**Hand-over after the visit to a 300 mm wafer fab**

The fab receives wafers in coin-stack shipping boxes and opens and sorts them by hand, which breaks wafers and mixes lots. They want an automated storage sorter. It keeps closed boxes under nitrogen, opens them on call, parts the wafers from their packing, reads each ID and files the wafers into front-opening pods. We expect to build 12 a year.

- **Storage:** at least 75 boxes, under 20 ppm oxygen. Operators load boxes by hand at the front. Nobody may be able to open the nitrogen space until its air is fit to breathe.
- **Box:** 330 mm square, 64 mm high, 45 N full, with two 9 mm holes 160 mm apart in its underside. The lid lifts off once its side latches are pressed.
- **Rate:** 150 wafers an hour, each with its interleaf, in ISO class 4 air.
- **Wafer:** nothing may touch its front more than 5 mm in from the edge.
- **Pods:** four stations to SEMI E15.1, E57 and E62, 505 mm apart, seats 900 mm high, 25 slots at 10 mm. A pod latch can need 1.7 N m. A moving pod may press on a hand with 75 N at most.
- **Space:** 8 m long, 1.85 m deep, 2.5 m high, 3,300 kg. The airlock takes pieces up to 2.8 m long and 2 m wide.
- **Earthquake:** 0.5 g sideways.
- **Supplies:** 230 V single phase, 32 A; air at 6 bar, G1/4; vacuum at -80 kPa, G1/4; nitrogen at 4 bar, 1/2 inch face seal; KF25 exhaust. The room is at 20 to 25 °C. There is no cooling water.

We build cleanroom equipment with our own sheet metal, welding and milling. Our press brake folds 2.1 m at most.

# The design

**Three atmospheres, three cabinets**

The job splits by air. Boxes rest in nitrogen, packing is removed in a dusty but ventilated space, and bare wafers need the cleanest air. One cabinet would have to meet all three needs at once, and at over 6 m it would not pass the airlock. I make three welded frames: a stocker 2,200 mm long, an unpacker 1,600 mm and a sorter 2,410 mm. Seven M10 screws join them on site.

The frames are 60 x 60 x 3 mm S235 tube. Bolted aluminium profile would be quicker to build, but every slot is a leak path in the stocker. Tubes tapped for robots and floor anchors have 8 mm walls.

**Fitting 75 boxes into the bay**

A single rack along one wall is simplest. Twelve levels at 105 mm fit under the filter ceiling; a thirteenth box would cut through the ceiling sheet. Seventy-five boxes then need seven columns of 390 mm. That is three more than I use, or 1,170 mm, and it makes the machine about 8.3 m long. It loses.

Two racks face each other across an aisle. Two 340 mm racks and a 690 mm aisle take 1,370 of the 1,380 mm between the posts. The rear rack holds 48 boxes. The front one holds 39, because two loading chambers take part of its first column. That makes 87.

A column on rails carries a jointed arm whose fork reaches under a box. The 105 mm pitch leaves 41 mm between one box and the next, and the fork with its pins is 12 mm high. The 8 mm pins are chamfered to 4 mm at the tip, so they find a 9 mm hole that is 2.5 mm off. Flared tabs in the loading chamber hold a hand-set box to 1.5 mm.

**Keeping the nitrogen in and people out**

Each loading chamber has an outer hatch and an inner gate, and is flushed between them. The floor and the 5 mm partition are stainless 304, welded all round. Panels that come off sit on hollow seals; the others are bonded. Screws alone would let anyone with a key lift the roof off a store full of nitrogen, and a single guard lock could be levered out from the far side. The roof therefore has two, at front and rear.

Toward the unpacker, one shutter covers a mouth 960 mm wide, because boxes go to two nests 600 mm apart. Its inflatable seal has about 23,400 mm² of face, so at 1 bar it pushes with 2.3 kN. Its long sides load the leaf with 2 N/mm over 980 mm. A flat 6 mm aluminium leaf would bow by more than 70 mm on paper. Folding its edges 60 mm deep brings that to about 0.6 mm.

A lock chamber here would hold the oxygen level better, but it would add length and a second gate to every transfer. I drew the single leaf, with a purge after each transfer, but it fails on oxygen and on access. The lock chamber must go in, with its gates interlocked so that one is always shut, and a slide to pass boxes on.

**Lifting a wafer that has no free edge**

Stacked wafers lie flat on their interleaves. A fork cannot get under them, edge fingers have no gap, and a suction cup would touch the front. I use a disc that blows air outward and lifts by the low pressure beneath it. Six PEEK pads bear on the wafer's outer 3 mm. I estimate the lift at 2.8 N, against 0.128 kg x 9.81 = 1.26 N of wafer.

I allow 40 s for a wafer and its interleaf. One lane then gives 90 an hour, which is too few; two give 180. Each lane runs in a line: nest, packing chute, hand-over. A jaw clamps the box and is meant to free its latches, and three cups raise the lid. The jaw pushes with 47 N at 6 bar; where the latches sit and what force they need must be asked of the buyer, then tried on a real box.

**One robot for four pods**

A robot on a track could have short links, but it needs another long slide in the clean space, over the floor through which the air leaves. I fix the robot and give it two 540 mm links. For the farthest pod its wrist must stand 888 mm across and 561 mm forward, which is 1,050 mm of the 1,080 available.

The front lane's hand-over point is 1,626 mm from the robot. Links and fork together reach 1,480 mm. A shuttle therefore carries the wafer 600 mm back, to 1,426 mm.

The lower fork's top travels from 910 to 1,230 mm above the floor; the pod slots lie from 944 to 1,184 mm. The forks are 3 mm alumina, stiff and clean against the wafer's back. Three 14 mm cups at -80 kPa hold with 3 x 154 mm² x 0.08 = 37 N.

**Pods that cannot crush a hand**

A 20 mm cylinder docks the pod. At 6 bar it would push with 188 N, so a locked regulator feeds it 2 bar: 314 mm² x 0.2 = 63 N. Each latch key has an actuator rated at 1.8 N m.

The door draws back 45 mm and sinks 410 mm. The top of its carrier then lies 102 mm below the first slot. Each station is built on a 30 mm aluminium plate and rolls up on its own wheels. Four M8 screws hold it.

**Making twelve a year**

Nothing here pays for a die. Skins are laser-cut and folded steel, powder coated; surfaces in nitrogen or under wafers are mostly stainless or anodised aluminium. Most plates, links and brackets are milled from 6061. The pod shelf covers, 48 a year, are thermoformed ABS over a simple mould.

The press brake shapes the stocker's front. A full-width plinth would need a fold of about 2,190 mm, so the upright seam runs down to the skirt. The longest fold is now 2,041 mm.

Bought parts include the servo drives, strain wave actuators, rails, ball screws, air cylinders, valves, controls and seven fan filter units. Everything electrical but the cordless keyboard and mouse is fed from the single phase.

**Order of assembly**

1. Weld the frames with their floors, then coat them, leaving the later weld spots bare. Fit the stocker's shutter, whose guides lie behind the racks, then weld in the racks and chamber shells, and after them the lugs of the roof's locks.
2. Fit seals, locks and gates. Slide the box robot in through the stocker's open left end.
3. Build the unpacker's deck on the bench and slide it in from the rear.
4. Fit the wafer robot and aligner, then roll up the pod stations.
5. Join the cabinets, lay the cables and hoses, then fit roofs and rear panels.

**Check against the brief**

*Storage and space.* Capacity is met with 87 boxes for the 75 asked. Length is met at 7.15 m of 8 m with the console arm lowered, depth at 1.63 m of 1.85 m, or about 1.81 m with the lowered console arm swung forward, and height at 2.23 m of 2.5 m over the roof handles. The airlock's 2.8 m by 2 m is met: no piece is wider than 1.63 m, and the longest is the sorter, 2.48 m over its floor brackets with the console off. It has no castors and comes in on skates. Mass is estimated at 2,850 kg with empty shelves and two boxes and one pod aboard. With 87 boxes at 4.6 kg on the shelves, and four full pods at 9 kg instead of the one, it comes to about 3,280 kg, less than 1% inside the limit, so it is to be weighed. The lock chamber comes on top. Its length is to be worked out, with 0.85 m free. With a second gate and a slide it will weigh more than the 20 kg left; storing only 75 boxes gives 55 kg more, and anything beyond that must be saved on the cabinets.

*Oxygen.* Missed. Under 20 ppm allows about 0.6 L of air in the stocker's 6,000 L or so. The level will rise well past that at each transfer, because the shutter has no lock chamber behind it, and in the 10 min between boxes 200 L/min of nitrogen renews only a third of the gas. With the chamber, it is to be tested.

*Access to the nitrogen space.* Missed. Hatches, service panels, end panel, the removable rear panel and the roof have guard locks, but a stop during a transfer leaves the shutter locked where it stands, perhaps open to the unpacker. The lock chamber keeps the store shut at a stop. The low service panel isn't safe either: its only lock holds 500 N, but sits 14 mm below the top edge of a panel 784 mm high. Once the screws are undone, 500 N x 14 / 784 = 9 N at the foot levers it out. It needs a second lock there. The end, rear and high service panels hang on hooks but have one lock each too; a pull at their far lower corners is to be tested.

*Rate.* 180 an hour rests on the 40 s estimate and is to be tested. So is the lift of the air heads; the first one must prove it. At 150 an hour a lane has 48 s for each wafer, which leaves 25 x 8 s = 200 s to change its box. Flushing the lock chamber must fit into that, and is to be timed. So is the one wafer robot, which has 3,600 / 150 = 24 s to align, read and file each wafer.

*Air class.* To be tested. The long filter units give 980 m³/h each through 0.61 m², the sorter's short ones 720 m³/h through 0.45 m²; both come to 0.45 m/s.

*Wafer front.* To be tested. It holds while the wafer lies within 2 mm of the head's axis, so the play of wafers in their boxes is to be measured.

*Pods.* Pitch and seat height are met at 505 mm and 900 mm. Pins, keys and door are drawn to E57 and E62, and are to be gauged against them on the first station. The docking push is met at 63 N of the 75 N allowed. Latch torque is met at a rated 1.8 N m against 1.7 N m, with only 6% in hand. The actuator's 2.2 N m at 6 bar falls to 1.7 N m at about 4.6 bar, so the pressure at the stations is to be measured. Reach is met with 30 mm to spare at the farthest pod. The lift's saddle alone is estimated to tilt by 1 mrad; the whole arm's sag is to be measured there.

*Earthquake.* Not yet proved. For the floor angles the unpacker is the worst case: 850 kg x 4.9 m/s² on two floor angles is 2.1 kN each. Over a 95 mm lever, on 1,867 mm³ at the anchor holes, that gives about 106 MPa in S235. The sorter's two floor brackets of 4 mm sheet, anchors, stub welds and tipping are still to be calculated.

*Supplies.* The connections are met: G1/4 for air and vacuum, a 1/2 inch face seal for nitrogen and KF25 for the exhaust. The estimated 5 kW at 230 V is 22 A of the 32 A, to be confirmed on the first machine. Nothing needs cooling water; the heat goes into the room's air. How warm the closed stocker gets at 25 °C, with 300 W of fans inside, is still to be worked out.

**Nitrogen can still reach people**

The model that follows has neither the lock chamber nor the low service panel's second lock. Both hold up its release.

design.py (build123d, millimetres) builds the pieces and their assembly, and ends with product, the parts list, where each made piece names the folder of its shop programs. Its other words: bodies: what moves as one, the first standing still; joins: how the copies of a body hold; joints: a tree, each at 0 in the pose drawn; stops: copies that meet at the end of a range; loops: pins that close a linkage; couples: gears, screws, belts and cables; cables: drawn only; order: each copy with the way it comes from, and how far; show: about six seconds of the product at work; carries: the load of its use; yearly: how many are made in a year; spec: the ratings, loads, sizes and flows of such a product; drives: what moves each axis; tools: tool points with their payload; harnesses: wires and cables with their ends, holds and runs, cut to length. Part 1 of 10:

FILE: design.py
"""Nitrogen stocker for 87 wafer boxes, two-lane unpacker and four-port sorter for 300 mm wafers."""

import math
import re
from collections import defaultdict, namedtuple

from build123d import *


# ---------------------------------------------------------------- sizes
# x = 0 lies between ports 2 and 3, y = 0 on the front of the ports.

# Cabinets and frames
STOCKER_X, UNPACKER_X, SORTER_X, END_X = -5135, -2935, -1335, 1075  # where each module begins, and the right end
FRONT_Y, REAR_Y = -475, 1055
HEIGHT, SKIRT, LEG_Z = 2180, 130, 70
TUBE, TUBE_WALL, TUBE_R = 60, 3, 6
HALF = TUBE / 2
SKIN, PLATE, PAN, LIP, LIP_HOLE, SEAM = 2, 3, 30, 24, 14, 4  # sheets, a panel's depth, its return lip, the gap between two
COLLAR = 1.6  # drawn up round the threads in sheet
FRAME_Y = FRONT_Y + PAN
BASE_Z, TOP_Z, BED_Z = SKIRT + HALF, HEIGHT - SKIN - HALF, SKIRT + TUBE
CEILING_Z, STOCKER_CEILING_Z = 1730, 1825
WALL_Z = (BASE_Z + TOP_Z) / 2
PANEL_SCREW_Z, JOINT_BOLT_Z = (WALL_Z - 600, WALL_Z + 600), (560, 1600)
PLUG_T, FOOT_D, SMALL_FOOT_D, CASTOR_IN = 12, 76, 40, 170
FOOT_THREAD, CASTOR_THREAD, SENSOR_THREAD, NOSE_THREAD, GLAND_THREAD, AIR_THREAD = (16, 2), (16, 1.5), (12, 1), (22, 1.5), (16, 1.5), (5, 0.8)  # diameter, pitch
SLEEVE_D, ACCESS, LEAD_HOLE, SENSOR_HOLE = 20, {5: 10, 8: 15, 10: 19}, 14, 22  # holes in tubes: for a joint's sleeve, a screw's head, a lead, a sensor
BRACKET_TOE, BRACKET_SHEET, BRACKET_SCREW_Z = 102, 4, 100  # earthquake brackets at the right end
ANGLE_W, ANGLE_H, ANGLE_TOE, ANGLE_T, ANGLE_IN = 140, 120, 60, 10, 150  # earthquake angles, sawn from rolled section
ANGLE_ENDS = {"Stocker": (-1, 1), "Unpacker": (1,)}
REAR_ANGLE_ENDS, ANGLE_SCREWS = {"Stocker": (-1, 1), "Unpacker": (-1,), "Sorter": (-1, 1)}, 22  # those along the rear; an angle's two screws
HINGE_D, HINGE_L, LATCH_TURN, DOG = 13, 90, 90, 30
SWING = {"left door": 178, "right door": 184.5, "left bin door": 182, "right bin door": 176.5, "end door": 192.5, "hatch": 157}  # until each meets what stands beside it
LUG_T, TONGUE_T, TONGUE_W, RAMP_H, RAMP_ANGLE = 6, 3, 20, 1.5, 15  # a latch tongue's ramps draw its door in
TIE_HOLE, TIE_PITCH, SCREEN_ROOM = 5, 12, 1.5  # a cable tie's two holes; the room round a screen's glass
DOOR_GRIP = PAN + LUG_T + 0.2
FAN_H, FAN_W, FAN_LONG, FAN_SHORT, FAN_RIM, FAN_SEAL, FAN_SQUEEZE = 300, 575, 1175, 875, 20, 6, 1.8
FAN_PITCH, UNPACKER_CEILING_Z = 680, CEILING_Z - HALF + TUBE_R
FANS = {"Stocker": (-145, FAN_PITCH - 145), "Unpacker": (-FAN_PITCH / 2, FAN_PITCH / 2), "Sorter": (-760, 0, 760)}  # from each module's middle
BULB_W, BULB_T, BULB_GAP = 18, 7.5, 6  # the soft hollow seal of the panels that come off (9 high when free), and its gap
RIM_H, RIM_L, RIM_LAP, RIM_SCREW, RIM_SPAN, SHOULDER_D = 22, 2000, 28, 13, 0.56, 7  # their folded rim, its greatest length; how far they and their screws lie outside the frame's opening; two screws' share of a side
THICK_WALL, FAN_SKIRT = 8, 12  # tubes that are tapped for robots and anchors; a fan unit's locating skirt
IONISERS, ION_DROP, SORTER_ION_Y = {"Ioniser": 1320, "Long ioniser": 2120}, 40, 220  # their lengths; how far they hang under the filters
GUARD_THREAD, LOCK_L, SERVICE_LOCK_X, LOCK_LEAD_Z, LOCK_HOLE = (16, 1), 45, -3882, 1360, 25  # guard locks, and their leads' hole in the mullion
PANEL_LOCK_IN, PANEL_LOCK_Z = 24, {"Stocker rear panel": 1000, "End panel": 1100}  # the locks on the stocker's rear end post
ROOF_LOCK_X, ROOF_LEAD_AT = -3840, (-5045, 930)  # the roof's two locks, in line with the fan bearer; their leads' way through the ceiling
REAR_INSET = 12  # the other rear panels' edge from the frame's end
HOOK_W, HOOK_LIP, HOOK_LIFT, LOCK_DRAW = 400, 10, 12, 9  # a panel's hook; how far the panel is lifted off, and drawn out of its lock before
ISOLATOR_DRAW = 31  # how far the isolator panel is drawn, to clear the handle
HANDLE_L, HANDLE_H, HANDLE_SPAN = 130, 45, 0.6  # a panel's two handles, and their share of its width
G_EIGHTH, G_QUARTER, RELIEF_THREAD, LATCH_THREAD, LOCK_THREAD, NOZZLE_THREAD = (9.73, 0.907), (13.16, 1.337), (24, 1.5), (20, 1.5), (15, 1), (10, 1.5)  # diameter, pitch

# Stocker skin
STOCKER_SEAM_X, PLINTH_Z, SERVICE_Z = -4100, 522, 1310
RECESS_X, RECESS_Z = (-4640, -4115), (570, 1306)
CATCH_IN, CATCH_W, CATCH_H, PANEL_CATCH_X = 73, 80, 36, -4375
SCREEN_AT, READER_AT, STOCKER_STOP_AT, STOCKER_TOWER_X = (-4835, 1540), (-5005, 1608), (-5010, 1498), -5030
TOWER_H, TOWER_W, TOWER_Z, TOWER_TIER = 235, 40, 1955, 38
STOP_W, STOP_H, STOP_D, STOP_Z = 68, 76, 44, 1582

# Unpacker skin
UNPACKER_MID = (UNPACKER_X + SORTER_X) / 2
DOOR_TOP, DECK_RAIL_Z, JAMB = 1720, 683, 12
WINDOW_W, WINDOW_H, WINDOW_Z, WINDOW_OFF, WINDOW_R = 350, 492, 1240, 402, 45
SIDE_WINDOW_Y, SIDE_WINDOW_W = -228, 190
LEVER_OFF, LEVER_Z, DOOR_HINGE_Z = 78, 1090, (880, 1572)
BIN_X, BIN_DOOR_W, BIN_WINDOW, BIN_WINDOW_Z, BIN_PULL_Z, BIN_HINGE_Z = -2527, 292, (152, 344), 446, 652, (205, 605)
PANE_T, PANE_LAP = 4, 15
LIGHT, LIGHT_AT = (600, 50, 24), (-70, 1465)  # the lamp behind the left window

# Sorter skin
BAY_X, BAY_SILL, PORT_RAIL_Z, PANEL_LOW = -1025, 851, 1390, 1394
BAY_WINDOW, BAY_WINDOW_AT = (146, 424), (-1194, 1161)
TRIM_W, TRIM_Z, DISPLAYS = 45, 527, ((330, 1430), (580, 1515), (690, 1430))
END_HINGE_Z, END_LATCH_Z, END_LATCH_Y, END_LEG_Y = (260, 922, 1610), (600, 1350), 150, (350, 780)
END_LOCK_AT, LOCK_GAP = (PAN + TUBE + SEAM / 2 + LIP_HOLE, 1000), 1.5  # the end door's guard lock, and its face behind the door's lip

# Load port: SEMI E15.1 (seat, pitch), E57 (pins), E62 (door, keys)
PORT_PITCH, PORT_W, PORT_LOW, PORT_TOP, SEAT = 505, 470, SKIRT - SKIN, 1385, 900
LEDGE_HORN = (30, 45, 58)  # between two ports: wide, out, down
PORT_TAIL, LEDGE_T, LEDGE_OUT, JACK_L = 300, 8, 9, 45  # a port plate's tail, the ledge that takes it, the wheels' stems
PORT_X = [PORT_PITCH * (k - 1.5) for k in range(4)]
DOOR_Y, DOOR_W, DOOR_H, DOOR_T, DOOR_WALL, DOOR_UP, DOOR_OFF = 20, 365, 307, 32, 8, 166.5, 166
DOOR_Z, POD_Y = SEAT + DOOR_UP, DOOR_Y - DOOR_OFF
SEAT_PINS, PIN_H, KEY_X, DOOR_PINS = [(-115, 80), (115, 80), (0, -120)], 13, 129, [(-70, 105), (70, -105)]
DOCK_STROKE, RETRACT, DROP = 70, 45, 410
STRIP, STRIP_Z, LAMPS = (364, 51), 1290, [(37 * k, 0) for k in range(-4, 5)]
COVER_HALF, COVER_NOSE, COVER_Y, COVER_LOW, SOCKET_W, SOCKET_Z = 213, 181, -210, 68, 50, 238
PORT_WHEELS = [(-146, -180), (146, -180), (-172, -75), (172, -75)]
TAIL_WHEELS, BASE_HALF = [(-168, 110), (168, 110)], 185  # under the sill, behind the port's centre of mass
SHELF_Y, SHELF_NOSE, SHELF_LOW, SHELF_BAND, SHELF_HIGH, HOOD_T, HOOD_GAP = -425, 176, 746, 838, 878, 3, 0.8
COVER_RECESS = SHELF_HIGH + 8 - PORT_LOW  # how far up the port plate is milled back for the covers
DOCK_T, SHELF_T, DOCK_RAIL_X, DOCK_LUG, HOOK_Y = 12, 20, -45, (45, 60), -65
PORT_SCREW_AT, PORT_BASE_Z, PORT_BASE_T, PORT_MOTOR_L, LIFT_TABLE_Z = (-60, -60), 70, 12, 110, 685
ARM_FOOT_W, ARM_FOOT_H, ARM_TOE_H, ARM_FOOT_L, ARM_T, SPINE_SCREWS = 35, 28, 18, 187, 8, 130
COVER_LIP, COVER_TONGUE, GROOVE_APEX, CUP_PROUD = (200, 34), 8, 14.5, 0.6
MOUTH, MOUTH_DOWN, MOUTH_FLARE, MOUTH_R = (396, 381), 17.5, 6, 6.5  # the recess round the pod's mouth
PIN_SEAT, DOOR_PIN_D, LUG_SEAT, BUSH_SEAT, DRIVE_PIN, PRESS = 8, 9, 14, 14, 2, 0.03  # reamed seats
SOCKET_END, WHEEL_THREAD, WHEEL_H = 6.3, (8, 1.25), 42
LAMP_BOARD, BOARD_T, LAMP_PLUG_Y, LAMP_NETS = (346, 38), 1.6, -4.5, ["+24V", *(f"LAMP{k}" for k in range(1, 10))]
LENS_T = 5.4
TERMINAL, TERMINAL_AT, BEAM_Z, BEAM_THREAD = (110, 90, 60), (125, 300), 1262, (8, 1)
DOOR_LINES_X, LAMP_LINE_X, LAMP_SLOT_Z, ARCH_AT = 28, 172, 800, (140, 500)  # where the port's lines run and are tied
PLATE_TIES_Z, ARM_TIES_Z, SHELF_TIE, FOOT_TIE_Y = (500, 700), (800, 945), (125, -110), -38
LOADED_PORT, WAFER_D, WAFER_T, SLOT_ONE, SLOT_PITCH = 3, 300, 0.775, 44, 10

# Bought guides and drives
RAIL_H, RAIL_PITCH, RAIL_END, CARRIAGE_HOLES = 30, 60, 20, (36, 32)  # profile rail 20
RAILS = {"Travel rail": 1540, "Hoist rail": 1270, "Door rail": 500, "Robot rail": 400, "Dock rail": 160}
SCREW_AXIS, NUT_L, NUT_FLANGE, BUFFER, JOURNAL_FIT = 28, 50, 10, 8, 0.012  # the free end's journal is 15 m5
MOTOR_BOLTS, MOUNT_AT, MOUNT_T = 70, 94, 12
CYLINDER_AXIS, ROD_THREAD = 18, (8, 1.25)
AIR_BAR, DOCK_BAR, SEAL_BAR = 6, 2, 1  # a dock pushes with less than 75 N, so that it crushes no finger
Actuator = namedtuple("Actuator", "body length flange bolts screw out holes thread bore")
LARGE, MEDIUM, SMALL = Actuator(90, 70, 120, 106, 5, 70, 52, 6, 22), Actuator(76, 46, 100, 88, 4, 56, 42, 5, 18), Actuator(50, 40, 74, 62, 3, 36, 22, 4, 8)
ACTUATOR_FLANGE, ACTUATOR_OUT = 8, 14
Vane = namedtuple("Vane", "piece body length screws shaft hub rated peak")
HOOK_VANE, KEY_VANE = Vane("Vane actuator", 29, 22, 40, 6, 11, 0.3, 0.35), Vane("Key actuator", 50, 40, 62, 8, 13, 1.8, 2.2)  # SEMI E62 lets a latch take 1.7 N m
SHAFT_FLAT, SET_SCREW_Z = 0.5, 4.2
Slide = namedtuple("Slide", "stroke width height table")
DOOR_SLIDE, JAW_SLIDE, GATE_SLIDE = Slide(RETRACT, 36, 22, 80), Slide(10, 30, 14, 36), Slide(130, 36, 22, 50)
TRAVEL_UNIT, LIFT_UNIT, SHUTTLE_UNIT = Slide(1140, 80, 62, 100), Slide(120, 50, 42, 60), Slide(600, 80, 62, 100)
TABLE_T, SLIDE_END = 10, 10
SHELF_TOP = SEAT - DOCK_T - RAIL_H
ARM_FOOT_Z = LIFT_TABLE_Z + DOOR_SLIDE.height + TABLE_T

# Wafer robot and aligner; heights from the top of the robot's foot
ROBOT_AT, ROBOT_FOOT_T, ROBOT_FEET = (-130, 815), 18, (280, 300)
ROBOT_D, SPINE_H, SPINE_Y, RING_T, MAST_D, MAST_BORE, MAST_L = 340, 477, 115, 15, 120, 80, 405
ROBOT_STROKE, ROBOT_RAISED, SADDLE_Z, SADDLE_T, BRIDGE_H, SUPPORT_Z = 320, 91, 67, 25, 38, 48
SADDLE_WALL, CARRIAGE_UP, SPINE_RIB = 15, 48, (52, 28)  # the saddle's back and its lug for the nut; the carriages over its underside; the rib between the rails
ROBOT_SCREW_AT, ROBOT_MOTOR_AT, ARM_LINES_AT, MOTOR_LINES_AT, LOOP_Z, ARM_PLUG = (-100, 40), (-100, -45), (0, 150), (-15, -120), 250, (20, -23)
LINK, INNER_H, OUTER_H, LINK_FLOOR, LINK_WALL, LINK_R, LINK_TIP, LINK_TIE = 540, 78, 86, 8, 8, 60, 52, 130
ROBOT_POSE = (-87, 48, -90)  # headings of inner link, outer link and forks
FORK_REACH, FORK_T, FORK_ROOT, WRIST_L, WRIST_T, WRIST_Z = 400, 3, 100, 150, 9, 90
FORK_PORT, FORK_CUPS, FOIL_T = (FORK_ROOT + WRIST_L) / 2, [(-70, 0), (50, 48), (50, -48)], 0.3
SHAFT_Z, SHAFT_D, SHAFT_TOP_D, COLLAR_D, BEARING_SEAT, LAND_BORE, BEARING_W, SHAFT_FIT = 4, 12, 10, 15, 23.99, 12.03, 6, 0.008  # seats for 6901 bearings: N7, k5
HUB_Z, HUB_PILOT, HUB_BOLTS, SEAL_GAP, PILOT_PLAY = 71, 2, 33, 0.05, 0.02
PASSAGE, PASSAGE_OFF, PASSAGE_Z, FEED_Z, FEED_Y = 2.5, 2.4, 3, (18, 30), 30  # vacuum ways: in the shaft, in a wrist, in the link (lower fork, upper fork)
STEM_D, STEM_IN, CHUCK_Z, CHUCK_FLANGE = 12, 20, 85, 10  # the aligner's vacuum stem, its length in the chuck; the chuck over its plate
FORK_DRIVES, FORK_SEAT = (150, 240), 44  # the two fork actuators: from the wrist, over the link's underside
PULLEY_D, FORK_PULLEY_D, BELT_T, TAKE_UP, NUT_PLATE_T = 32, 38, 2, 2, 6  # 20 and 24 teeth; how far a belt's motor slides each way
ALIGNER_AT, ALIGNER_Z, HAND_OFF_Z = (-1130, 290), 780, 960

# Stocker inside
BOX_W, BOX_H, BOX_CORNER, BOX_PINS = 330, 64, 50, [(80, 0), (-80, 0)]
BOX_PIN_D, BOX_PIN_H, BOX_PIN_LEAD = 8, 4, 2  # the fork's pins, and the chamfer that leads them into a box
AISLE_Y, RACK_OFF, RACK_D, RACK_T = 305, 515, 340, 1.5
RACK_BACK, RACK_FLANGE = REAR_Y - TUBE - AISLE_Y - RACK_OFF, 18  # from a rack's middle to the frame; the folded edges of its legs
BOX_NEWTONS = 45  # a box with 25 wafers and their interleaves
COLUMN_X, COLUMN_PITCH, COLUMNS, LEVEL_Z, LEVEL_PITCH, LEVELS, SHORT_LEVELS = -4445, 390, 4, 545, 105, 12, 9  # 48 + 39 places
NOTCH_W, NOTCH_END = 160, 110
PASS_Z, PASS_W, PASS_H, PASS_MOUTH, PASS_SEAT, GATE_MOUTH, GATE_LOW = (803, 1128), 380, 290, (340, 250), 45, (346, 115), -65
SEAT_PLAY, SEAT_TAB, SEAT_FLARE, SEAT_TAB_W, SEAT_LEG = 1.5, 11, 60, 220, 50  # a chamber seat's tabs: from the box to their root, length, angle, width; the width of its legs
PASS_END, GATE_PLATE_T, GATE_SLIDE_X = AISLE_Y - RACK_OFF + RACK_D / 2 + 1, 5, -222
GATE_LAP, GATE_RIB = 12, 20  # over the mouth; the gate's folded edges
HATCH, HATCH_T, HATCH_WINDOW, HATCH_WINDOW_X, HATCH_LEVER_X, SEAL_T = (376, 318), 8, (186, 178), -35, -150, 4
HATCH_GRIP = HATCH_T + SEAL_T + PLATE + 0.2
TRAVEL, TRAVEL_FROM, HOIST = 1300, -4640, 1190  # strokes, and the shoulder's first x; the robot is parked there, with its arm at the top
BED_T, TRUCK_T, TRUCK_BACK, TRUCK_GAUGE, TRAVEL_SCREW_Y = 20, 15, 220, 260, 205
COLUMN_W, COLUMN_D, COLUMN_WALL, COLUMN_GAUGE, SHOULDER_OFF, HOIST_SCREW_Z, BRACKET_T = 200, 100, 12, 150, 170, 24, 48
BOX_LINK, BOX_LINK_H, BOX_REACH, BOX_FORK_T, BOX_POSE = 270, 64, 260, 8, (80, -80, 0)
SHUTTER_MOUTH, SHUTTER_Z, SHUTTER_STROKE, SHUTTER_T, SHUTTER_LAP = (960, 200), 920, 230, 6, 20
SHUTTER_H, SHUTTER_RIB, SHUTTER_BEND, SHUTTER_AXIS, SHUTTER_BRACKET_T = 250, 60, 9, 36, 8  # the leaf over its folded edges, their depth and inside radius; the cylinder's axis from the partition
GUIDE_SCREWS = (5, 105)  # in each of its guides: number, pitch
DUCT_AT, DUCT = (-4885, -170), (340, 260)
PARTITION_T, RACK_SLOT, DIMPLE_D, DIMPLE_H, DIMPLES, FORK_SENSOR_X = 5, 2, 10, 3.5, 296, 75
PARTITION_X, SEAL_PORT = UNPACKER_X - TUBE - PARTITION_T, (-150, -SHUTTER_MOUTH[1] / 2 - 6)
PARTITION_LAP, WELD_GAP, BEAD = 15, 0.3, 6  # how far the partition lies on the posts; its gap round a rail; a bead of sealant
METER_X, METER_PORTS, PURGE_Y, PURGE_Z, HATCH_SWITCH_AT = HATCH[0] / 2 + 62, 130, FRAME_Y + 15, 120, (-120, -154)  # from a chamber's middle
TRAVEL_CHAIN_Y, HORN_H, HOIST_CHAIN_X, INLET_AT, INLET_D = 260, 85, (-40, 90), (590, 220), 40  # the two energy chains, and the gland in the partition

# Nitrogen
GAS_BOARD_AT, GAS_BOARD_W, GAS_WINDOW, EXHAUST_AT = (-4875, 800), 380, (-35, 70), (-4960, -180)
GAS_UNITS = {"Flow controller": ((-125, 395), 168), "Purge valves": ((-25, 290), 88), "Stocker terminal": ((115, 400), 88), "Gas analyser": ((105, 150), 128)}  # place on the board, height
STOCKER_EARTH_AT = (120, 250)  # on the gas board
CONTROL_INLET, CONTROL_INLET_D, RISERS_X, RISER_Y = (5, 220), 32, (-4800, -5000), -340  # the second gland, and two cable ways up the duct's front
VENT_Z, EXHAUST_H, DUCT_FEED_Z, NITROGEN_AT, INLET_H, INLET_DROP, FACE_SEAL_THREAD = 20, 50, 400, (-4765, 950), 70, 26.6, (22.23, 1.814)
HAND_VALVE_DROP, HAND_VALVE_PORT, HAND_VALVE_STEM = 56, 45, 85  # the hand valve: its axis under the floor, its port and its lever from there

# Unpacker inside
DECK_T = 15
DECK_Z = DECK_RAIL_Z + HALF + DECK_T
LANE_Y = (AISLE_Y - SHUTTLE_UNIT.stroke / 2, AISLE_Y + SHUTTLE_UNIT.stroke / 2)
NEST_X, NEST_Z, NEST_T, NEST_POSTS, CHUTE_X, CHUTE_D, CHUTE_H = -2680, 930, 12, [(-150, -200), (-150, 200), (150, 0)], -2310, 330, 195
STAND_X, STAND_CIRCLE, STAND_STOP = NEST_X + TRAVEL_UNIT.stroke, 310, 3
LANE_SIDE, HEAD_Z, HEAD_HUB, NOZZLE_SEAT, LAYER_OFF = 320, -33, 14, 5.5, 90  # the heads are parked over the shuttle's way
HEAD_PADS, PAD_ANGLE, PAD_H, HEAD_HOSE = 6, 8, 1.5, 6  # the pads on a pick head's ring, and its air hose
HEAD_REACH, BEAM_LOW, BEAM_TOP, SADDLE_H = LANE_SIDE + 20 - LIFT_UNIT.height - TABLE_T, 30, 46, 310
FENCE_H, POST_SEAT, NEST_SENSOR_AT = 8, 14, (60, -125)
JAW_BACK, JAW_GAP = 60, 8  # from a box to the middle of the open jaw's table, and to its face: the jaw clamps before its slide ends
LID_RAIL_Z, LID_STROKE, LID_GUIDE_X, LID_CUP_CIRCLE, LID_TIE = 1208, 200, -80, 240, (-110, -36)  # at the end of the stroke the lid presses the cups in by 2
BIN, BIN_END = (480, 640, 300), REAR_Y - TUBE + 25
DEFLECTOR_X = BIN_X + BIN[0] / 2 + 1 + SKIN
BOARD_W, BOARD_H, BOARD_X, POWER_BOARD_Y, DRIVE_BOARD_Y, DRIVE_PITCH = 680, 500, -1770, -150, 700, 105
ISOLATOR_X, ISOLATOR_Z, ISOLATOR_D, NECK_D, NECK_L = -2060, DECK_RAIL_Z, 56, 22, 8  # the main breaker's handle, at the rear; the neck of handle and stop buttons
POWER_COVER_X, POWER_COVER_Z, POWER_WING_Z = (-2122, -1375), (150, 700), (260, 648)
MAIN_BREAKER_AT, EARTH_AT, FEED_HOLE = (-280, 390), (-315, 290), (10, 390)  # on the boards
WAY_PITCH, WAY_COUNT = 6.2, 26  # a terminal row; both rows carry each circuit on the same ways, above and below
WAYS = {"earth": -62, "drive mains": -45, "fan mains": -23, "24 V": -1, "safety": 21, "door": 52, "logic": 74}
POWER_CHOPPER_U, SORTER_CHOPPER_U, ARM_MAINS = 54, 228, 1.8  # the arms' brake choppers on their rails; amps that an arm supply draws at its fuse's 8 A
DRIVE_AMPS = 8 + 4 + 2 * ARM_MAINS
RAIL_UNITS = {390: [("Contactor", -170), ("Contactor", -120), ("Breaker", -60), ("Small breaker", -20), ("Small breaker", 20), ("Brake chopper", POWER_CHOPPER_U), ("Arm supply", 110), ("Arm fuse", 165), ("Power supply", 220)],
              200: [("Safety relay", -178.75), ("Controller", -80), ("Input output block", 55), ("Terminal row", 220)]}
BOARD_TIES = {"top": (-145, 484), "relay": (-150, 290), "controller": (-85, 290), "inputs": (55, 290), "terminals": (140, 285),
              "feeds": (100, 90), "bus": (-130, 85), "edge": (-305, 70), "switches": (-60, 42), "front": (190, 42)}
MAINS_GLAND_AT, MAINS_TIE, AIR_INLET_AT, VACUUM_INLET_AT = (-1790, -345), (-280, 170), (-2160, 900), (-1560, 900)
MAINS_WAY_X, MAINS_TIES_Y, BOSS_D, BOSS_HEAD, BOSS_H = -1450, (-45, 380, 800), 20, 34, 14
POST_HOLES_Z, LIGHT_LEAD_AT, ION_HOLE = (260, 980, 1800), (-2835, -330), (-2800, -360)  # into the corner post, out to the door, out to the fans; through the ceiling
DOOR_TIES_Z, END_DOOR_TIES_Z = (1070, 1350), (750, 1250)  # where a lead that crosses a hinge is tied: to the post, to the door's folded edge
SADDLE_BACK, HEAD_CHAIN = 45, (28, 55, 90)  # where a head's energy chain ends on its saddle
MOTOR_HOLE, JAW_HOLE, LID_HOLE, SHUTTLE_HOLE = (-100, 210), (60, -220), (-2850, 860), (STAND_X, -230)  # in the deck; the first two from each nest
JAW_HOLE_D, LID_NOTCH = 40, 44  # the cables' plugs pass them

# Energy chains
Chain = namedtuple("Chain", "stroke across height")  # the fixed end is at the middle of the stroke
CHAINS = {"Head chain": Chain(TRAVEL_UNIT.stroke, 152, 20), "Travel chain": Chain(TRAVEL, 120, 20), "Hoist chain": Chain(HOIST, HOIST_CHAIN_X[1] - HOIST_CHAIN_X[0], 20)}
CHAIN_SPARE, CHAIN_START, CHAIN_SCREWS, CHAIN_EAR = 60, 15, (22, 34), (-12, 18)

# Sorter services
SORTER_BOARD_AT, WAY_Y, WAY_W, WAY_H, WAY_X = (600, 620), 185, 110, 40, (SORTER_X + 10, END_X - 36)  # the board, and the cable tray along the front
WAY_SLOTS = (150, 32)
POST_INLET, GROMMET_HOLE, CONSOLE_LEAD_Z, FAN_LEAD_AT = (64, 330), 28, 728, (970, 950)

# Console
CONSOLE_Y, TRACK_Z, TRACK_H, SWIVEL_X, SWIVEL_Z = PAN + HALF, 750, 307, 1205, 834
KNUCKLE, ARM_L, ARM_RISE, STAY_OFF, STAY_WAY, ARM_HEAD_H = (62, 118), 235, 58, 18, 125, 34
BRACKET_TIE_X, ARM_TIES_X = -36, (60, 175)  # where the monitor's lead is tied
SWIVEL_RANGE, ARM_RANGE, PAN_RANGE, MONITOR_TURN = (-80, 80), (-45, 0), (-45, 40), 47
MONITOR, MONITOR_GLASS, MONITOR_X, MONITOR_Z, TRAY, TRAY_AT = (338, 287, 36), (302, 245), 16, 244, (490, 190), (70, -255, -228)

# Catalogue units
HMI_W = 267  # front frame, width
HMI_H = 182  # front frame, height
HMI_CW = 251  # cut-out, width
HMI_CH = 166  # cut-out, height
HMI_FRONT = 6  # frame's height over the panel
HMI_BACK = 39  # depth behind the panel's front face
HMI_VW = 198  # screen, width
HMI_VH = 112  # screen, height
FK12_BORE = 12  # journal
FK12_W = 44  # width of the block, or of the flange's square
FK12_H = 54  # height of the block, or the flange's diameter
FK12_AXIS = 0  # foot to axis; 0 on a flange
FK12_L = 27  # housing length
FK12_COVER = 0  # cover thickness
FK12_PX = 44  # foot holes across, or bolt circle
FK12_PZ = 0  # foot holes along the axis
FK12_HOLE = 4.5  # screw hole
FK12_PILOT = 36  # body diameter g6 of a flange; bearings' outside on a block
FK12_SEAT = 17  # length of the pilot before the flange
FK12_FT = 10  # flange thickness, or height of the block's ears
FK12_TOP = 0  # width of the block above its ears
FK12_INNER = 31  # length of inner rings and collars
BRAKED_SQ = 60  # flange square
BRAKED_BOLTS = 70  # bolt circle, four holes at 45 degrees
BRAKED_HOLE = 5.5  # clear hole
BRAKED_N = 50  # spigot diameter h7
BRAKED_T = 3  # spigot height
BRAKED_LA = 7.5  # flange thickness
BRAKED_D = 14  # shaft diameter h6
BRAKED_E = 30  # shaft length from the flange's face
BRAKED_F = 5  # key width
BRAKED_TAP = 5  # centre thread
BRAKED_LB = 136  # length behind the flange's face
BRAKED_ENC = 56  # encoder cover, width
TORQUE_D = 110  # outside diameter
TORQUE_H = 85  # height
TORQUE_BORE = 20  # hole through
TORQUE_RD = 80  # rotor face diameter; its rim pilots, h7
TORQUE_RP = 65  # rotor's bolt circle
TORQUE_SP = 95  # base's bolt circle
TORQUE_N = 6  # holes in each circle
TORQUE_TH = 5  # their thread
LID_CYLINDER_BORE = 20  # piston diameter
LID_CYLINDER_STROKE = 200  # stroke
LID_CYLINDER_TUBE = 21.3  # barrel diameter
LID_CYLINDER_D = 27  # end caps' diameter
LID_CYLINDER_CAP = 16  # end caps' length
LID_CYLINDER_BE = 22  # nose thread
LID_CYLINDER_BP = 1.5  # its pitch
LID_CYLINDER_BF = 20  # its length
LID_CYLINDER_ROD = 8  # rod diameter
LID_CYLINDER_WF = 24  # shoulder to the rod's thread, drawn in
LID_CYLINDER_KK = 8  # rod thread
LID_CYLINDER_PITCH = 1.25  # its pitch
LID_CYLINDER_AM = 20  # its length
LID_CYLINDER_SW = 7  # rod's spanner flats
LID_CYLINDER_PIVOT = 271  # shoulder to the rear pivot, with the stroke
LID_CYLINDER_EW = 16  # rear eye's width
LID_CYLINDER_CD = 8  # rear pivot's hole
LID_CYLINDER_EYE = 11  # rear eye's radius
LID_CYLINDER_PORT = 9.73  # port thread's outside diameter
PLC_W = 130  # width
PLC_H = 100  # height
PLC_D = 75  # depth in all
PLC_BEHIND = 5  # how far the housing reaches behind the rail's front face
PLC_RAIL = 35  # rail width
BF15_BORE = 15  # journal
BF15_W = 70  # width of the block, or of the flange's square
BF15_H = 48  # height of the block, or the flange's diameter
BF15_AXIS = 28  # foot to axis; 0 on a flange
BF15_L = 20  # housing length
BF15_PX = 54  # foot holes across, or bolt circle
BF15_HOLE = 6.6  # screw hole
BF15_PILOT = 0  # body diameter g6 of a flange
BF15_SEAT = 0  # length of the pilot
BF15_FT = 38  # height of the block's ears
BF15_TOP = 40  # width of the block above its ears
BF15_OD = 32  # bearing's outside diameter
BF15_B = 9  # bearing's width
BK15_BORE = 15  # journal
BK15_W = 70  # width of the block, or of the flange's square
BK15_H = 48  # height of the block, or the flange's diameter
BK15_AXIS = 28  # foot to axis; 0 on a flange
BK15_L = 27  # housing length
BK15_COVER = 6  # cover thickness
BK15_PX = 54  # foot holes across, or bolt circle
BK15_PZ = 15  # foot holes along the axis
BK15_HOLE = 6.6  # screw hole
BK15_PILOT = 32  # body diameter g6 of a flange; bearings' outside on a block
BK15_SEAT = 0  # length of the pilot before the flange
BK15_FT = 38  # flange thickness, or height of the block's ears
BK15_TOP = 40  # width of the block above its ears
BK15_INNER = 37  # length of inner rings and collars

# Materials and finishes
STEEL, SHEET, ALU, ALU_SHEET, INOX, INOX_BAR = "mild steel S235", "steel DC01", "aluminium 6061-T6", "aluminium 5052-H32", "stainless steel 304", "stainless steel 303"
STOCKER_PAINT, UNPACKER_PAINT, SORTER_PAINT, FRAME_PAINT = "#d3d2d0 paint", "#cbcdbf paint", "#c6cacc paint", "#bfc1c4 paint"
WHITE, ARM_PAINT, BLACK, ANODISED, BRIGHT, PANE = "#ebe9e6 paint", "#dcdde4 paint", "black plastic", "aluminium", "stainless steel", "#6f6f9e clear"

X, Y, Z = Vector(1, 0, 0), Vector(0, 1, 0), Vector(0, 0, 1)
CUT = Mode.SUBTRACT


# ---------------------------------------------------------------- places and patterns
def at(x=0, y=0, z=0, up=Z, turn=0):
    """A place whose z points along up, turned about it. On an upright face its y points to the ceiling."""
    across = X if abs(up.Z) > 0.9 else Z.cross(up)
    return Location(Plane((x, y, z), across, up)) * Rot(0, 0, turn)


def point(place, *spot):
    return (place * Pos(*spot)).position


def heading(place, way):
    return point(place, *way) - place.position


def polar(r, angle):
    return r * math.cos(math.radians(angle)), r * math.sin(math.radians(angle))


def ring(d, count=4, first=45):
    return [polar(d / 2, first + 360 * k / count) for k in range(count)]


def corners(w, h, x=0, y=0):
    return [(x + i * w / 2, y + j * h / 2) for i, j in ((-1, -1), (1, -1), (1, 1), (-1, 1))]


def pair(dx, dy, x=0, y=0):
    return [(x - dx / 2, y - dy / 2), (x + dx / 2, y + dy / 2)]


def grid(nx, dx, ny=1, dy=0, x=0, y=0):
    return [(x + dx * (i - (nx - 1) / 2), y + dy * (j - (ny - 1) / 2)) for i in range(nx) for j in range(ny)]


def both_sides(half):
    """An outline that is symmetric about its v axis, from the corners of its right half."""
    return half + [(-u, *rest) for u, *rest in reversed(half)]


def listed(vector):
    return [round(v, 4) + 0.0 for v in vector]


class Field(namedtuple("Field", "x0 x1 z0 z1")):
    """A panel's share of a wall, from seam to seam."""
    x = property(lambda f: (f.x0 + f.x1) / 2)
    z = property(lambda f: (f.z0 + f.z1) / 2)
    size = property(lambda f: (f.x1 - f.x0 - SEAM, f.z1 - f.z0 - SEAM))

    def own(self, x, z):
        return x - self.x, z - self.z


EAVES, HEM = HEIGHT + SEAM / 2, SKIRT - SEAM / 2
PLINTH = Field(STOCKER_SEAM_X, UNPACKER_X, HEM, PLINTH_Z)
HATCH_PANEL = Field(STOCKER_X, STOCKER_SEAM_X, HEM, EAVES)
SERVICE_LOW, SERVICE_HIGH = Field(STOCKER_SEAM_X, UNPACKER_X, PLINTH_Z, SERVICE_Z), Field(STOCKER_SEAM_X, UNPACKER_X, SERVICE_Z, EAVES)
HATCH_PLATE = Field(RECESS_X[0] - 60, STOCKER_SEAM_X - 4, PLINTH_Z + HALF - 4, SERVICE_Z + HALF - 4)
UNPACKER_TOPS = [Field(UNPACKER_X, UNPACKER_MID, DOOR_TOP, EAVES), Field(UNPACKER_MID, SORTER_X, DOOR_TOP, EAVES)]
LEFT_DOOR, RIGHT_DOOR = Field(UNPACKER_X + JAMB + 2, UNPACKER_MID, DECK_RAIL_Z, DOOR_TOP), Field(UNPACKER_MID, SORTER_X - JAMB - 2, HEM, DOOR_TOP)
BIN_DOORS = [Field(BIN_X - BIN_DOOR_W, BIN_X, HEM, DECK_RAIL_Z), Field(BIN_X, BIN_X + BIN_DOOR_W, HEM, DECK_RAIL_Z)]
LEFT_FILLER, RIGHT_FILLER = Field(LEFT_DOOR.x0, BIN_DOORS[0].x0, HEM, DECK_RAIL_Z), Field(BIN_DOORS[1].x1, UNPACKER_MID, HEM, DECK_RAIL_Z)
SIDE_SKIN = Field(FRONT_Y - SEAM / 2, PAN, HEM, EAVES)  # along y
SORTER_TOPS = [Field(BAY_X, 0, CEILING_Z, EAVES), Field(0, -BAY_X, CEILING_Z, EAVES)]
SORTER_MIDDLES = [Field(BAY_X, 0, PANEL_LOW, CEILING_Z), Field(0, -BAY_X, PANEL_LOW, CEILING_Z)]
BAY_LOW, BAY_MIDDLE, BAY_TOP = (Field(SORTER_X + SKIN, BAY_X, *z) for z in ((LEG_Z, BAY_SILL), (BAY_SILL, CEILING_Z), (CEILING_Z, EAVES)))
END_DOOR, END_TOP = Field(PAN + TUBE, REAR_Y - TUBE, BED_Z, CEILING_Z - HALF), Field(PAN + TUBE - 15, REAR_Y, CEILING_Z - 15, HEIGHT - SKIN)  # along y
MODULES = {"Stocker": (STOCKER_X, UNPACKER_X, FRAME_Y), "Unpacker": (UNPACKER_X, SORTER_X, FRAME_Y), "Sorter": (SORTER_X, END_X, PAN)}


def plan_of(module):
    """Length and depth of a module's frame, and its middle."""
    x0, x1, y0 = MODULES[module]
    return x1 - x0, REAR_Y - y0, (x0 + x1) / 2, (y0 + REAR_Y) / 2


def rear_width(module):
    return (plan_of(module)[0] - SEAM) / 2 - REAR_INSET


OPENINGS = {"Stocker roof": (UNPACKER_X - STOCKER_X - 2 * TUBE, REAR_Y - FRAME_Y - 2 * TUBE), "End panel": (REAR_Y - FRAME_Y - 2 * TUBE, TOP_Z - BASE_Z - TUBE),
            "Stocker rear panel": ((UNPACKER_X - STOCKER_X - 3 * TUBE) / 2, TOP_Z - BASE_Z - TUBE)}  # between the stocker's tubes


def thread_length(stroke):
    return stroke + NUT_L + 2 * BUFFER


TRAVEL_SCREW_X = TRAVEL_FROM - TRUCK_BACK - BUFFER - NUT_FLANGE - 20  # where the thread begins
TRAVEL_MID = TRAVEL_FROM - TRUCK_BACK + TRAVEL / 2
BED_X = (TRAVEL_SCREW_X - 110, TRAVEL_SCREW_X + thread_length(TRAVEL) + MOUNT_AT)
COLUMN_H = HOIST_SCREW_Z + thread_length(HOIST) + MOUNT_AT
HOIST_ANCHOR_Z = HOIST_SCREW_Z + BUFFER + NUT_FLANGE + (HOIST + BRACKET_T) / 2


# ---------------------------------------------------------------- the assembly's books
PITCH = {3: 0.5, 4: 0.7, 5: 0.8, 6: 1, 8: 1.25, 10: 1.5}
CLEAR = {3: 3.4, 4: 4.5, 5: 5.5, 6: 6.6, 8: 9, 10: 11}
CAP_HEAD = {3: (5.5, 2.5), 4: (7, 3), 5: (8.5, 4), 6: (10, 5), 8: (13, 6), 10: (16, 8)}  # ISO 4762: head, key
Bore = namedtuple("Bore", "kind d at way depth sink")  # kind: clear, flat (countersunk), tap, reamed or plain; way points out of the hole

DRILL_POINT = 0.6  # of the radius, at 118 degrees
APPROACH = 150  # the straight way of a piece to its place
PLACES = defaultdict(list)  # piece: the place of each copy
HOLES = defaultdict(list)  # piece: the holes that its screws need, in its own coordinates
TUBES = {}  # frame member: its length
BODY = {}  # copy: the body that it moves with
JOINS, JOINTS, STOPS, DRIVES, COUPLES, LOOPS, TOOLS, MATES, FLOWS, HARNESSES = [], [], [], [], [], [], [], [], [], []


def piece_of(copy):
    return copy.rpartition("-")[0]


def folder_of(piece):
    return piece.lower().replace(" ", "_")


def core(d, pitch):
    """The stock drill for a thread."""
    return round(d - pitch + 0.01, 1)


def place_of(copy):
    piece, _, number = copy.rpartition("-")
    return PLACES[piece][int(number) - 1]


def latest(piece):
    return f"{piece}-{len(PLACES[piece])}"


class Bench:
    """A sub-assembly. Pieces are put on it in their order of assembly, in its own coordinates."""

    def __init__(self, name, origin=Location(), body="frame"):
        self.name, self.origin, self.body, self.steps = name, origin, body, []

    def within(self, place=Location(), body=None):
        """The same sub-assembly, seen from another place or working on another body."""
        view = Bench(self.name, self.origin * place, body or self.body)
        view.steps = self.steps
        return view

    def aside(self, name, place=Location(), body=None):
        return Bench(name, self.origin * place, body or self.body)

    def copy(self, piece, place, body=None):
        PLACES[piece].append(self.origin * place)
        name = f"{piece}-{len(PLACES[piece])}"
        BODY[name] = body or self.body
        return name

    def step(self, copies, way):
        """way: where it comes from (and how far, if longer than 2), a list of moves from its place outward, None for a belt, or "poured"."""
        if way is None or isinstance(way, str):
            self.steps.append({"put": copies, "in_place": way or "wound"})
        elif isinstance(way, list):
            self.steps.append({"put": copies, "path": [listed(heading(self.origin, move)) for move in way]})
        else:
            self.steps.append({"put": copies, "from": listed(heading(self.origin, way.normalized())), "travel": round(way.length) if way.length > 2 else APPROACH})

    def fit(self, group, way):
        self.steps.append({"group": group.name, "steps": group.steps})
        self.step(["@" + group.name], way)

    def several(self, piece, places, way=Z, body=None, **joins):
        names = [self.copy(piece, place, body) for place in places]
        self.step(names, way)
        for kind, others in joins.items():
            JOINS.extend([name, other, kind] for name in names for other in ([others] if isinstance(others, str) else others))
        return names

    def put(self, piece, place=Location(), way=Z, body=None, **joins):
        return self.several(piece, [place], way, body, **joins)[0]

    def unit(self, way, *parts):
        """The parts (piece, place, body) of one bought unit, in one step."""
        names = [self.copy(*part) for part in parts]
        self.step(names, way)
        return names

    def hole(self, copy, place, d, depth, kind="plain", sink=0):
        own = place_of(copy).inverse() * self.origin * place
        bore = Bore(kind, d, tuple(round(v, 3) + 0.0 for v in own.position), tuple(listed(heading(own, Z))), depth, sink)
        if bore not in HOLES[piece_of(copy)]:
            HOLES[piece_of(copy)].append(bore)

    def screw(self, size, face, spots, through, into, sink=0, kind="Screw", grip=0, then=()):
        """Screws at spots of a face, sunk below it or not: clear through one copy or several, threaded into another.
        grip: from the head to a bought piece's thread; then: the rest of the way out, where that isn't straight."""
        d, length = map(int, re.findall(r"\d+", size))
        through = [through] if isinstance(through, str) else through
        places = [face * Pos(u, v, -sink) for u, v in spots]
        for place in places:
            for copy in through:
                inside = sink and piece_of(copy) in TUBES  # the head passes a tube's near wall and bears on the far one
                if inside:
                    self.hole(copy, place * Pos(0, 0, sink), ACCESS[d], TUBE_R)
                self.hole(copy, place, d, length, "flat" if kind == "Flat screw" else "clear", 0 if inside else sink)
            if into:
                self.hole(into, place * Pos(0, 0, -grip), d, length - grip, "tap")
        way = heading(face, Z) * (length + sink + 2)
        return self.several(f"{kind} {size}", places, [way, *then] if then else way, BODY[into or through[0]])

    def joint(self, kind, name, place, span=None, stops=(), on=None, **more):
        """A hinge about, or a slide along, the z of a place. It moves the body of its own name; stops: the copies that meet at each end."""
        place = self.origin * place
        JOINTS.append({"name": name, "type": kind, "on": on or self.body, "moves": name, "at": listed(place.position), "axis": listed(heading(place, Z)), **({"range": list(span)} if span else {}), **more})
        STOPS.extend({"joint": name, "at": end, "between": list(two)} for end, two in zip(span or (), stops) if two)

    def tool(self, copy, spot, kg):
        TOOLS.append({"on": copy, "at": listed(point(self.origin, *spot)), "payload_kg": kg})

    def flow(self, medium, bar, inlet, outlet, least):
        FLOWS.append({"of": medium, "bar": bar, "in": listed(point(self.origin, *inlet)), "out": listed(point(self.origin, *outlet)), "bore": least})


def drive(joint, by, rated, peak, speed, brake=False):
    DRIVES.append({"joint": joint, "by": list(by), "rated": rated, "peak": peak, "speed": speed, "brake": brake})


WIDE_PORTS = {"Lid plate": G_EIGHTH[0], "Exhaust stub": G_EIGHTH[0], "Supply boss": G_QUARTER[0], "Nitrogen inlet": 10, "Chamber half": 10, "Return duct half": LEAD_HOLE}
PLUG_LENGTH = {"M8": 30, "M12": 40, "M17": 50, "RJ45": 22, "pluggable": 10, "Micro-Fit": 8, "ferrule": 5, "JST": 3}
CORE_COLOUR = {"L": "brown", "N": "blue", "PE": "green-yellow", "+24V": "brown", "+48V": "red", "0V": "blue"}
MAINS, BUS, ARM_NETS = "L N PE", "+24V 0V CAN_H CAN_L", "+48V 0V CAN_H CAN_L"  # nets from pin 1 on; a dash skips a pin
PORT_NETS, LOOP_NETS = "+24V 0V +24V_SAFE CAN_H CAN_L", "S11 S12 S21 S22 +24V_SAFE"  # +24V_SAFE comes through the safety relay and feeds the ports' motors and valves
SAFE_ARM_NETS = ARM_NETS + " +24V_SAFE"  # without it the wafer arm's drives give no torque and its brakes fall in
SENSOR, SAFETY = ("0.14 robot cable", "+24V 0V SIGNAL"), ("0.34 cable", "S11 S12 S21 S22")
M8_SENSOR, END_SWITCHES = (SENSOR[0], "+24V - 0V SIGNAL"), (SENSOR[0], "+24V HOME 0V AWAY")  # IEC 60947-5-2: supply on pins 1 and 3, signals on 4 and 2
GUARD_SWITCH, GUARD_LOCK = ("0.34 cable", "+24V OSSD1 0V OSSD2"), ("0.25 cable", "+24V OSSD1 0V OSSD2 UNLOCK")
SERVO_MOTOR, ENCODER = ("0.5 screened chain cable", "U V W PE"), ("0.14 screened chain cable", "+5V GND DATA+ DATA-")
SIGNAL_COLOURS = ("black", "white", "grey", "pink", "violet", "orange", "green", "yellow", "red")


def cut_length(spots, out, into):
    """The length of a line through spots, with what its bends add."""
    legs = [b - a for a, b in zip(spots, spots[1:])]
    ways = [out * 1e3, *legs, into * 1e3]
    bends = [min(a.length, b.length, 110) * math.radians(a.get_angle(b)) ** 2 / 18 for a, b in zip(ways, ways[1:])]
    return math.ceil(sum(leg.length for leg in legs) + sum(bends) + bends[0] + bends[-1] + 1)

class Harness:
    """Cables and hoses that run together, in the coordinates of its bench; after: the copy that it is laid after."""

    def __init__(self, b, name, after=None):
        self.b, self.marks = b, {}
        self.words = {"name": name, **({"after": after} if after else {}), "ends": {}, "holds": {}, "runs": [], "wires": [], "cables": []}
        HARNESSES.append(self.words)

    def mark(self, name, spot, way, is_end=False, plug=0):
        spot, way = point(self.b.origin, *spot), heading(self.b.origin, Vector(way).normalized())
        self.marks[name] = (spot + way * plug, way, is_end)
        return listed(spot), listed(way)

    def end(self, name, copy, by, spot, out, row=None, **more):
        if by == "fitting" and piece_of(copy) in WIDE_PORTS:  # the fitting bears on the port's rim
            spot = Vector(spot) + (X if out.Z else -Z) * (WIDE_PORTS[piece_of(copy)] - 5) / 2
        spot, out = self.mark(name, spot, out, True, PLUG_LENGTH.get(by.split()[0], 0))
        more |= {"row": listed(heading(self.b.origin, row))} if row else {}
        self.words["ends"][name] = {"board": copy, **more} if "ref" in more else {"on": copy, "by": by, "at": spot, "out": out, **more}

    def hold(self, name, spot, along, **holder):
        spot, along = self.mark(name, spot, along)
        self.words["holds"][name] = {**holder, "at": spot, "along": along}

    def pad(self, name, spot, along, copy):
        """An adhesive mount."""
        self.hold(name, spot, along, by="tape", on=copy)

    def tie(self, name, spot, out, copy, d):
        """An upright lead of diameter d, tied through two holes at a spot of a wall that faces out."""
        for u, _ in pair(TIE_PITCH, 0):
            self.b.hole(copy, at(*spot, out) * Pos(u, 0), TIE_HOLE, TUBE_WALL + 1)
        self.hold(name, Vector(spot) + out * d / 2, Z, tie=copy)

    def run(self, first, *stations, **words):
        """Ends and holds in turn, with spots between them. Each stretch is cut to the line through these, or to the length given."""
        via, spots, given = [first], [], None
        for station in stations:
            if isinstance(station, str):
                (start, out, from_end), (end, into, to_end) = self.marks[via[-1]], self.marks[station]
                line = [start, *spots, end]
                ways = [out if from_end or out.dot(line[1] - start) > 0 else -out, -into if to_end or into.dot(end - line[-2]) < 0 else into]
                via += [given if given is not None else cut_length(line, *ways), *map(listed, spots), station]
                spots, given = [], None
            elif isinstance(station, int):
                given = station
            else:
                spots.append(station if isinstance(station, Vector) else point(self.b.origin, *station))
        self.words["runs"].append({"via": via, **words} if words else via)

    @staticmethod
    def cores(nets):
        spare = iter(SIGNAL_COLOURS)
        return [(net, str(pin), CORE_COLOUR.get(net) or next(spare)) for pin, net in enumerate(nets.split(), 1) if net != "-"]

    def cable(self, a, b, kind, nets, amps=0.1, skip=0):
        """skip: the pins at the second end that another cable has taken."""
        cores = [[net, pin, str(int(pin) + skip), colour, amps] for net, pin, colour in self.cores(nets)]
        self.words["cables"].append({"kind": f"{len(cores)}x{kind}", "from": a, "to": b, "cores": cores})

    def wires(self, a, b, size, nets, amps=0.1):
        self.words["wires"] += [[net, f"{a}.{pin}", f"{b}.{pin}", f"{size} {colour}", amps] for net, pin, colour in self.cores(nets)]

    def arm_wires(self, a, b, nets, amps, onward=False):
        """48 V in wire that bears the arm fuse's 8 A, and the signals; onward: they leave the first end's actuator by its second row of pins."""
        skip = len(nets.split()) * onward
        self.words["wires"] += [[net, f"{a}.{int(pin) + skip}", f"{b}.{pin}", *((f"AWG18 PTFE {colour}", amps) if net in CORE_COLOUR else (f"AWG26 PTFE {colour}", 0.1))] for net, pin, colour in self.cores(nets)]

    def ready_made(self, a, b, kind, d):
        self.words["cables"].append({"kind": kind, "d": d, "from": a, "to": b})

    def hoses(self, a, b, count=1, d=4):
        for _ in range(count):
            self.ready_made(a, b, f"PU hose {d}x{2.5 if d == 4 else d - 2}", d)


# ---------------------------------------------------------------- fittings that recur
def member(b, piece, start, way, length, *welded_to, coming=Z):
    """A frame tube from start along way."""
    TUBES[piece] = length
    return b.put(piece, at(*start, way), coming, weld=welded_to)


def guide(b, piece, place, bed, stations, body, carriage="Rail carriage"):
    """A size 20 rail along the x of a place, screwed to its bed, and its carriages. Gives each carriage with the place of its top."""
    rail = b.put(piece, place, heading(place, Z))
    b.screw("M5x16", place * Pos(0, 0, 17.5), grid((RAILS[piece] - 2 * RAIL_END) // RAIL_PITCH + 1, RAIL_PITCH), rail, bed, 8.5)
    return [(b.put(carriage, place * Pos(x, 0, 0), heading(place, X), body), place * Pos(x, 0, RAIL_H)) for x in stations]


def onto_carriages(b, carriages, load, thickness, sunk=True):
    grip = 7 if sunk else thickness
    for carriage, top in carriages:
        spots = corners(*CARRIAGE_HOLES) if piece_of(carriage) == "Rail carriage" else pair(0, CARRIAGE_HOLES[1])
        b.screw(f"M5x{grip + 5}", top * Pos(0, 0, thickness), spots, load, carriage, thickness - grip, grip=grip)


def cylinder(b, piece, joint, place, stroke, out=0, speed=150, locked=False, bar=AIR_BAR):
    """A round cylinder of bore 20, held by its nose; its rod is the joint's drive and both its stops. locked: a spring clamps the rod while neither port has air."""
    parts = b.unit(heading(place, -Z), (piece, place), (piece + " rod", place * Pos(0, 0, out), joint))
    b.joint("slide", joint, place, (-out, stroke - out), [parts, parts])
    push = math.pi / 4 * LID_CYLINDER_BORE ** 2 * bar / 10
    drive(joint, parts, int(0.8 * push), round(push), speed, locked)
    return parts[0]


def slide_unit(b, piece, size, joint, place, out, base, thickness, screws, rating, then=()):
    """An air slide or ball screw module along the x of a place, whose origin is the start of its stroke; screwed on from behind its base."""
    parts = b.unit(heading(place, Z), (piece, place * Pos(size.stroke / 2, 0, 0)), (piece + " table", place * Pos(out, 0, 0), joint))
    thread, spots = screws
    b.screw(thread, place * Pos(size.stroke / 2, 0, -thickness) * Rot(180, 0, 0), spots, base, parts[0], grip=thickness, then=then)
    b.joint("slide", joint, place * at(out, 0, size.height, X), (-out, size.stroke - out), [parts, parts])
    drive(joint, parts, *rating)
    return parts[1], place * Pos(out, 0, size.height + TABLE_T)


def vane_actuator(b, size, joint, place, base, piece, twist=0):
    """A quarter-turn air actuator behind a plate. Its key or hook slips over the shaft's cross pin, is held by a set screw on a flat, and passes the plate with it."""
    a, shaft = b.aside(joint + " drive", place), Rot(0, 0, twist)
    parts = a.unit(-Z, (size.piece, at()), (size.piece + " shaft", shaft, joint))
    a.screw("M3x3", shaft * at(0, size.hub / 2, SET_SCREW_Z, Y), [(0, 0)], [], a.put(piece, shaft, Z, joint), kind="Set screw")
    b.fit(a, heading(place, -Z))
    b.screw("M3x8", place * at(0, 0, -4, -Z), pair(0, size.screws), parts[0], base)
    b.joint("hinge", joint, place, (0, 90))
    drive(joint, parts, size.rated, size.peak, 180)
    return parts[0]


def rotary_actuator(b, piece, size, body, place, seat):
    """Screwed through the slots of its flange, once its belt is tight."""
    parts = b.unit(Z, (piece, place), (piece + " output", place, body))
    b.screw(f"M{size.screw}x16", place * Pos(0, 0, ACTUATOR_FLANGE), ring(size.bolts, 3, 0), [], seat)
    return parts


def arm_joint(b, large, joint, place, seat, turn, span, link, speed):
    """A strain wave actuator in its seat and the link on its output. Gives the link, the bench that turns with it, and the actuator."""
    piece, size, rated, peak = ("Large actuator", LARGE, 40, 82) if large else ("Medium actuator", MEDIUM, 24, 54)
    parts = b.unit(Z, (piece, place), (piece + " output", place * Rot(0, 0, turn), joint))
    b.screw(f"M{size.screw}x16", place * Pos(0, 0, ACTUATOR_FLANGE), ring(size.bolts), parts[0], seat)
    b.joint("hinge", joint, place, (span[0] - turn, span[1] - turn))
    drive(joint, parts, rated, peak, speed, True)
    arm = b.within(place * at(0, 0, ACTUATOR_OUT, turn=turn), joint)
    copy = arm.put(link)
    arm.screw(f"M{size.thread}x{20 if large else 16}", at(0, 0, LINK_FLOOR), ring(size.holes), copy, parts[1], grip=LINK_FLOOR)
    return copy, arm, parts[0]


def link_half_width(length, x, near=LINK_R):
    return near + (LINK_TIP - near) * x / length


def link_cover(arm, link, length, height, near=LINK_R, way=Z, pairs=0):
    """pairs: screws along both walls, by which the cover closes the link to a torsion box."""
    cover = arm.put(piece_of(link) + " cover", at(0, 0, height), way)
    stations = [(k * (length - 75) / (pairs - 1), side) for k in range(pairs) for side in (-1, 1)] or [(length * 2 / 3, side) for side in (-1, 1)]
    spots = [(x, side * (link_half_width(length, x, near) - LINK_WALL / 2 - 0.5)) for x, side in stations] + [(LINK_WALL / 2 + 0.5 - near, 0)] * (not pairs)
    arm.screw("M3x8", at(0, 0, height + SKIN), spots, cover, link, kind="Flat screw")
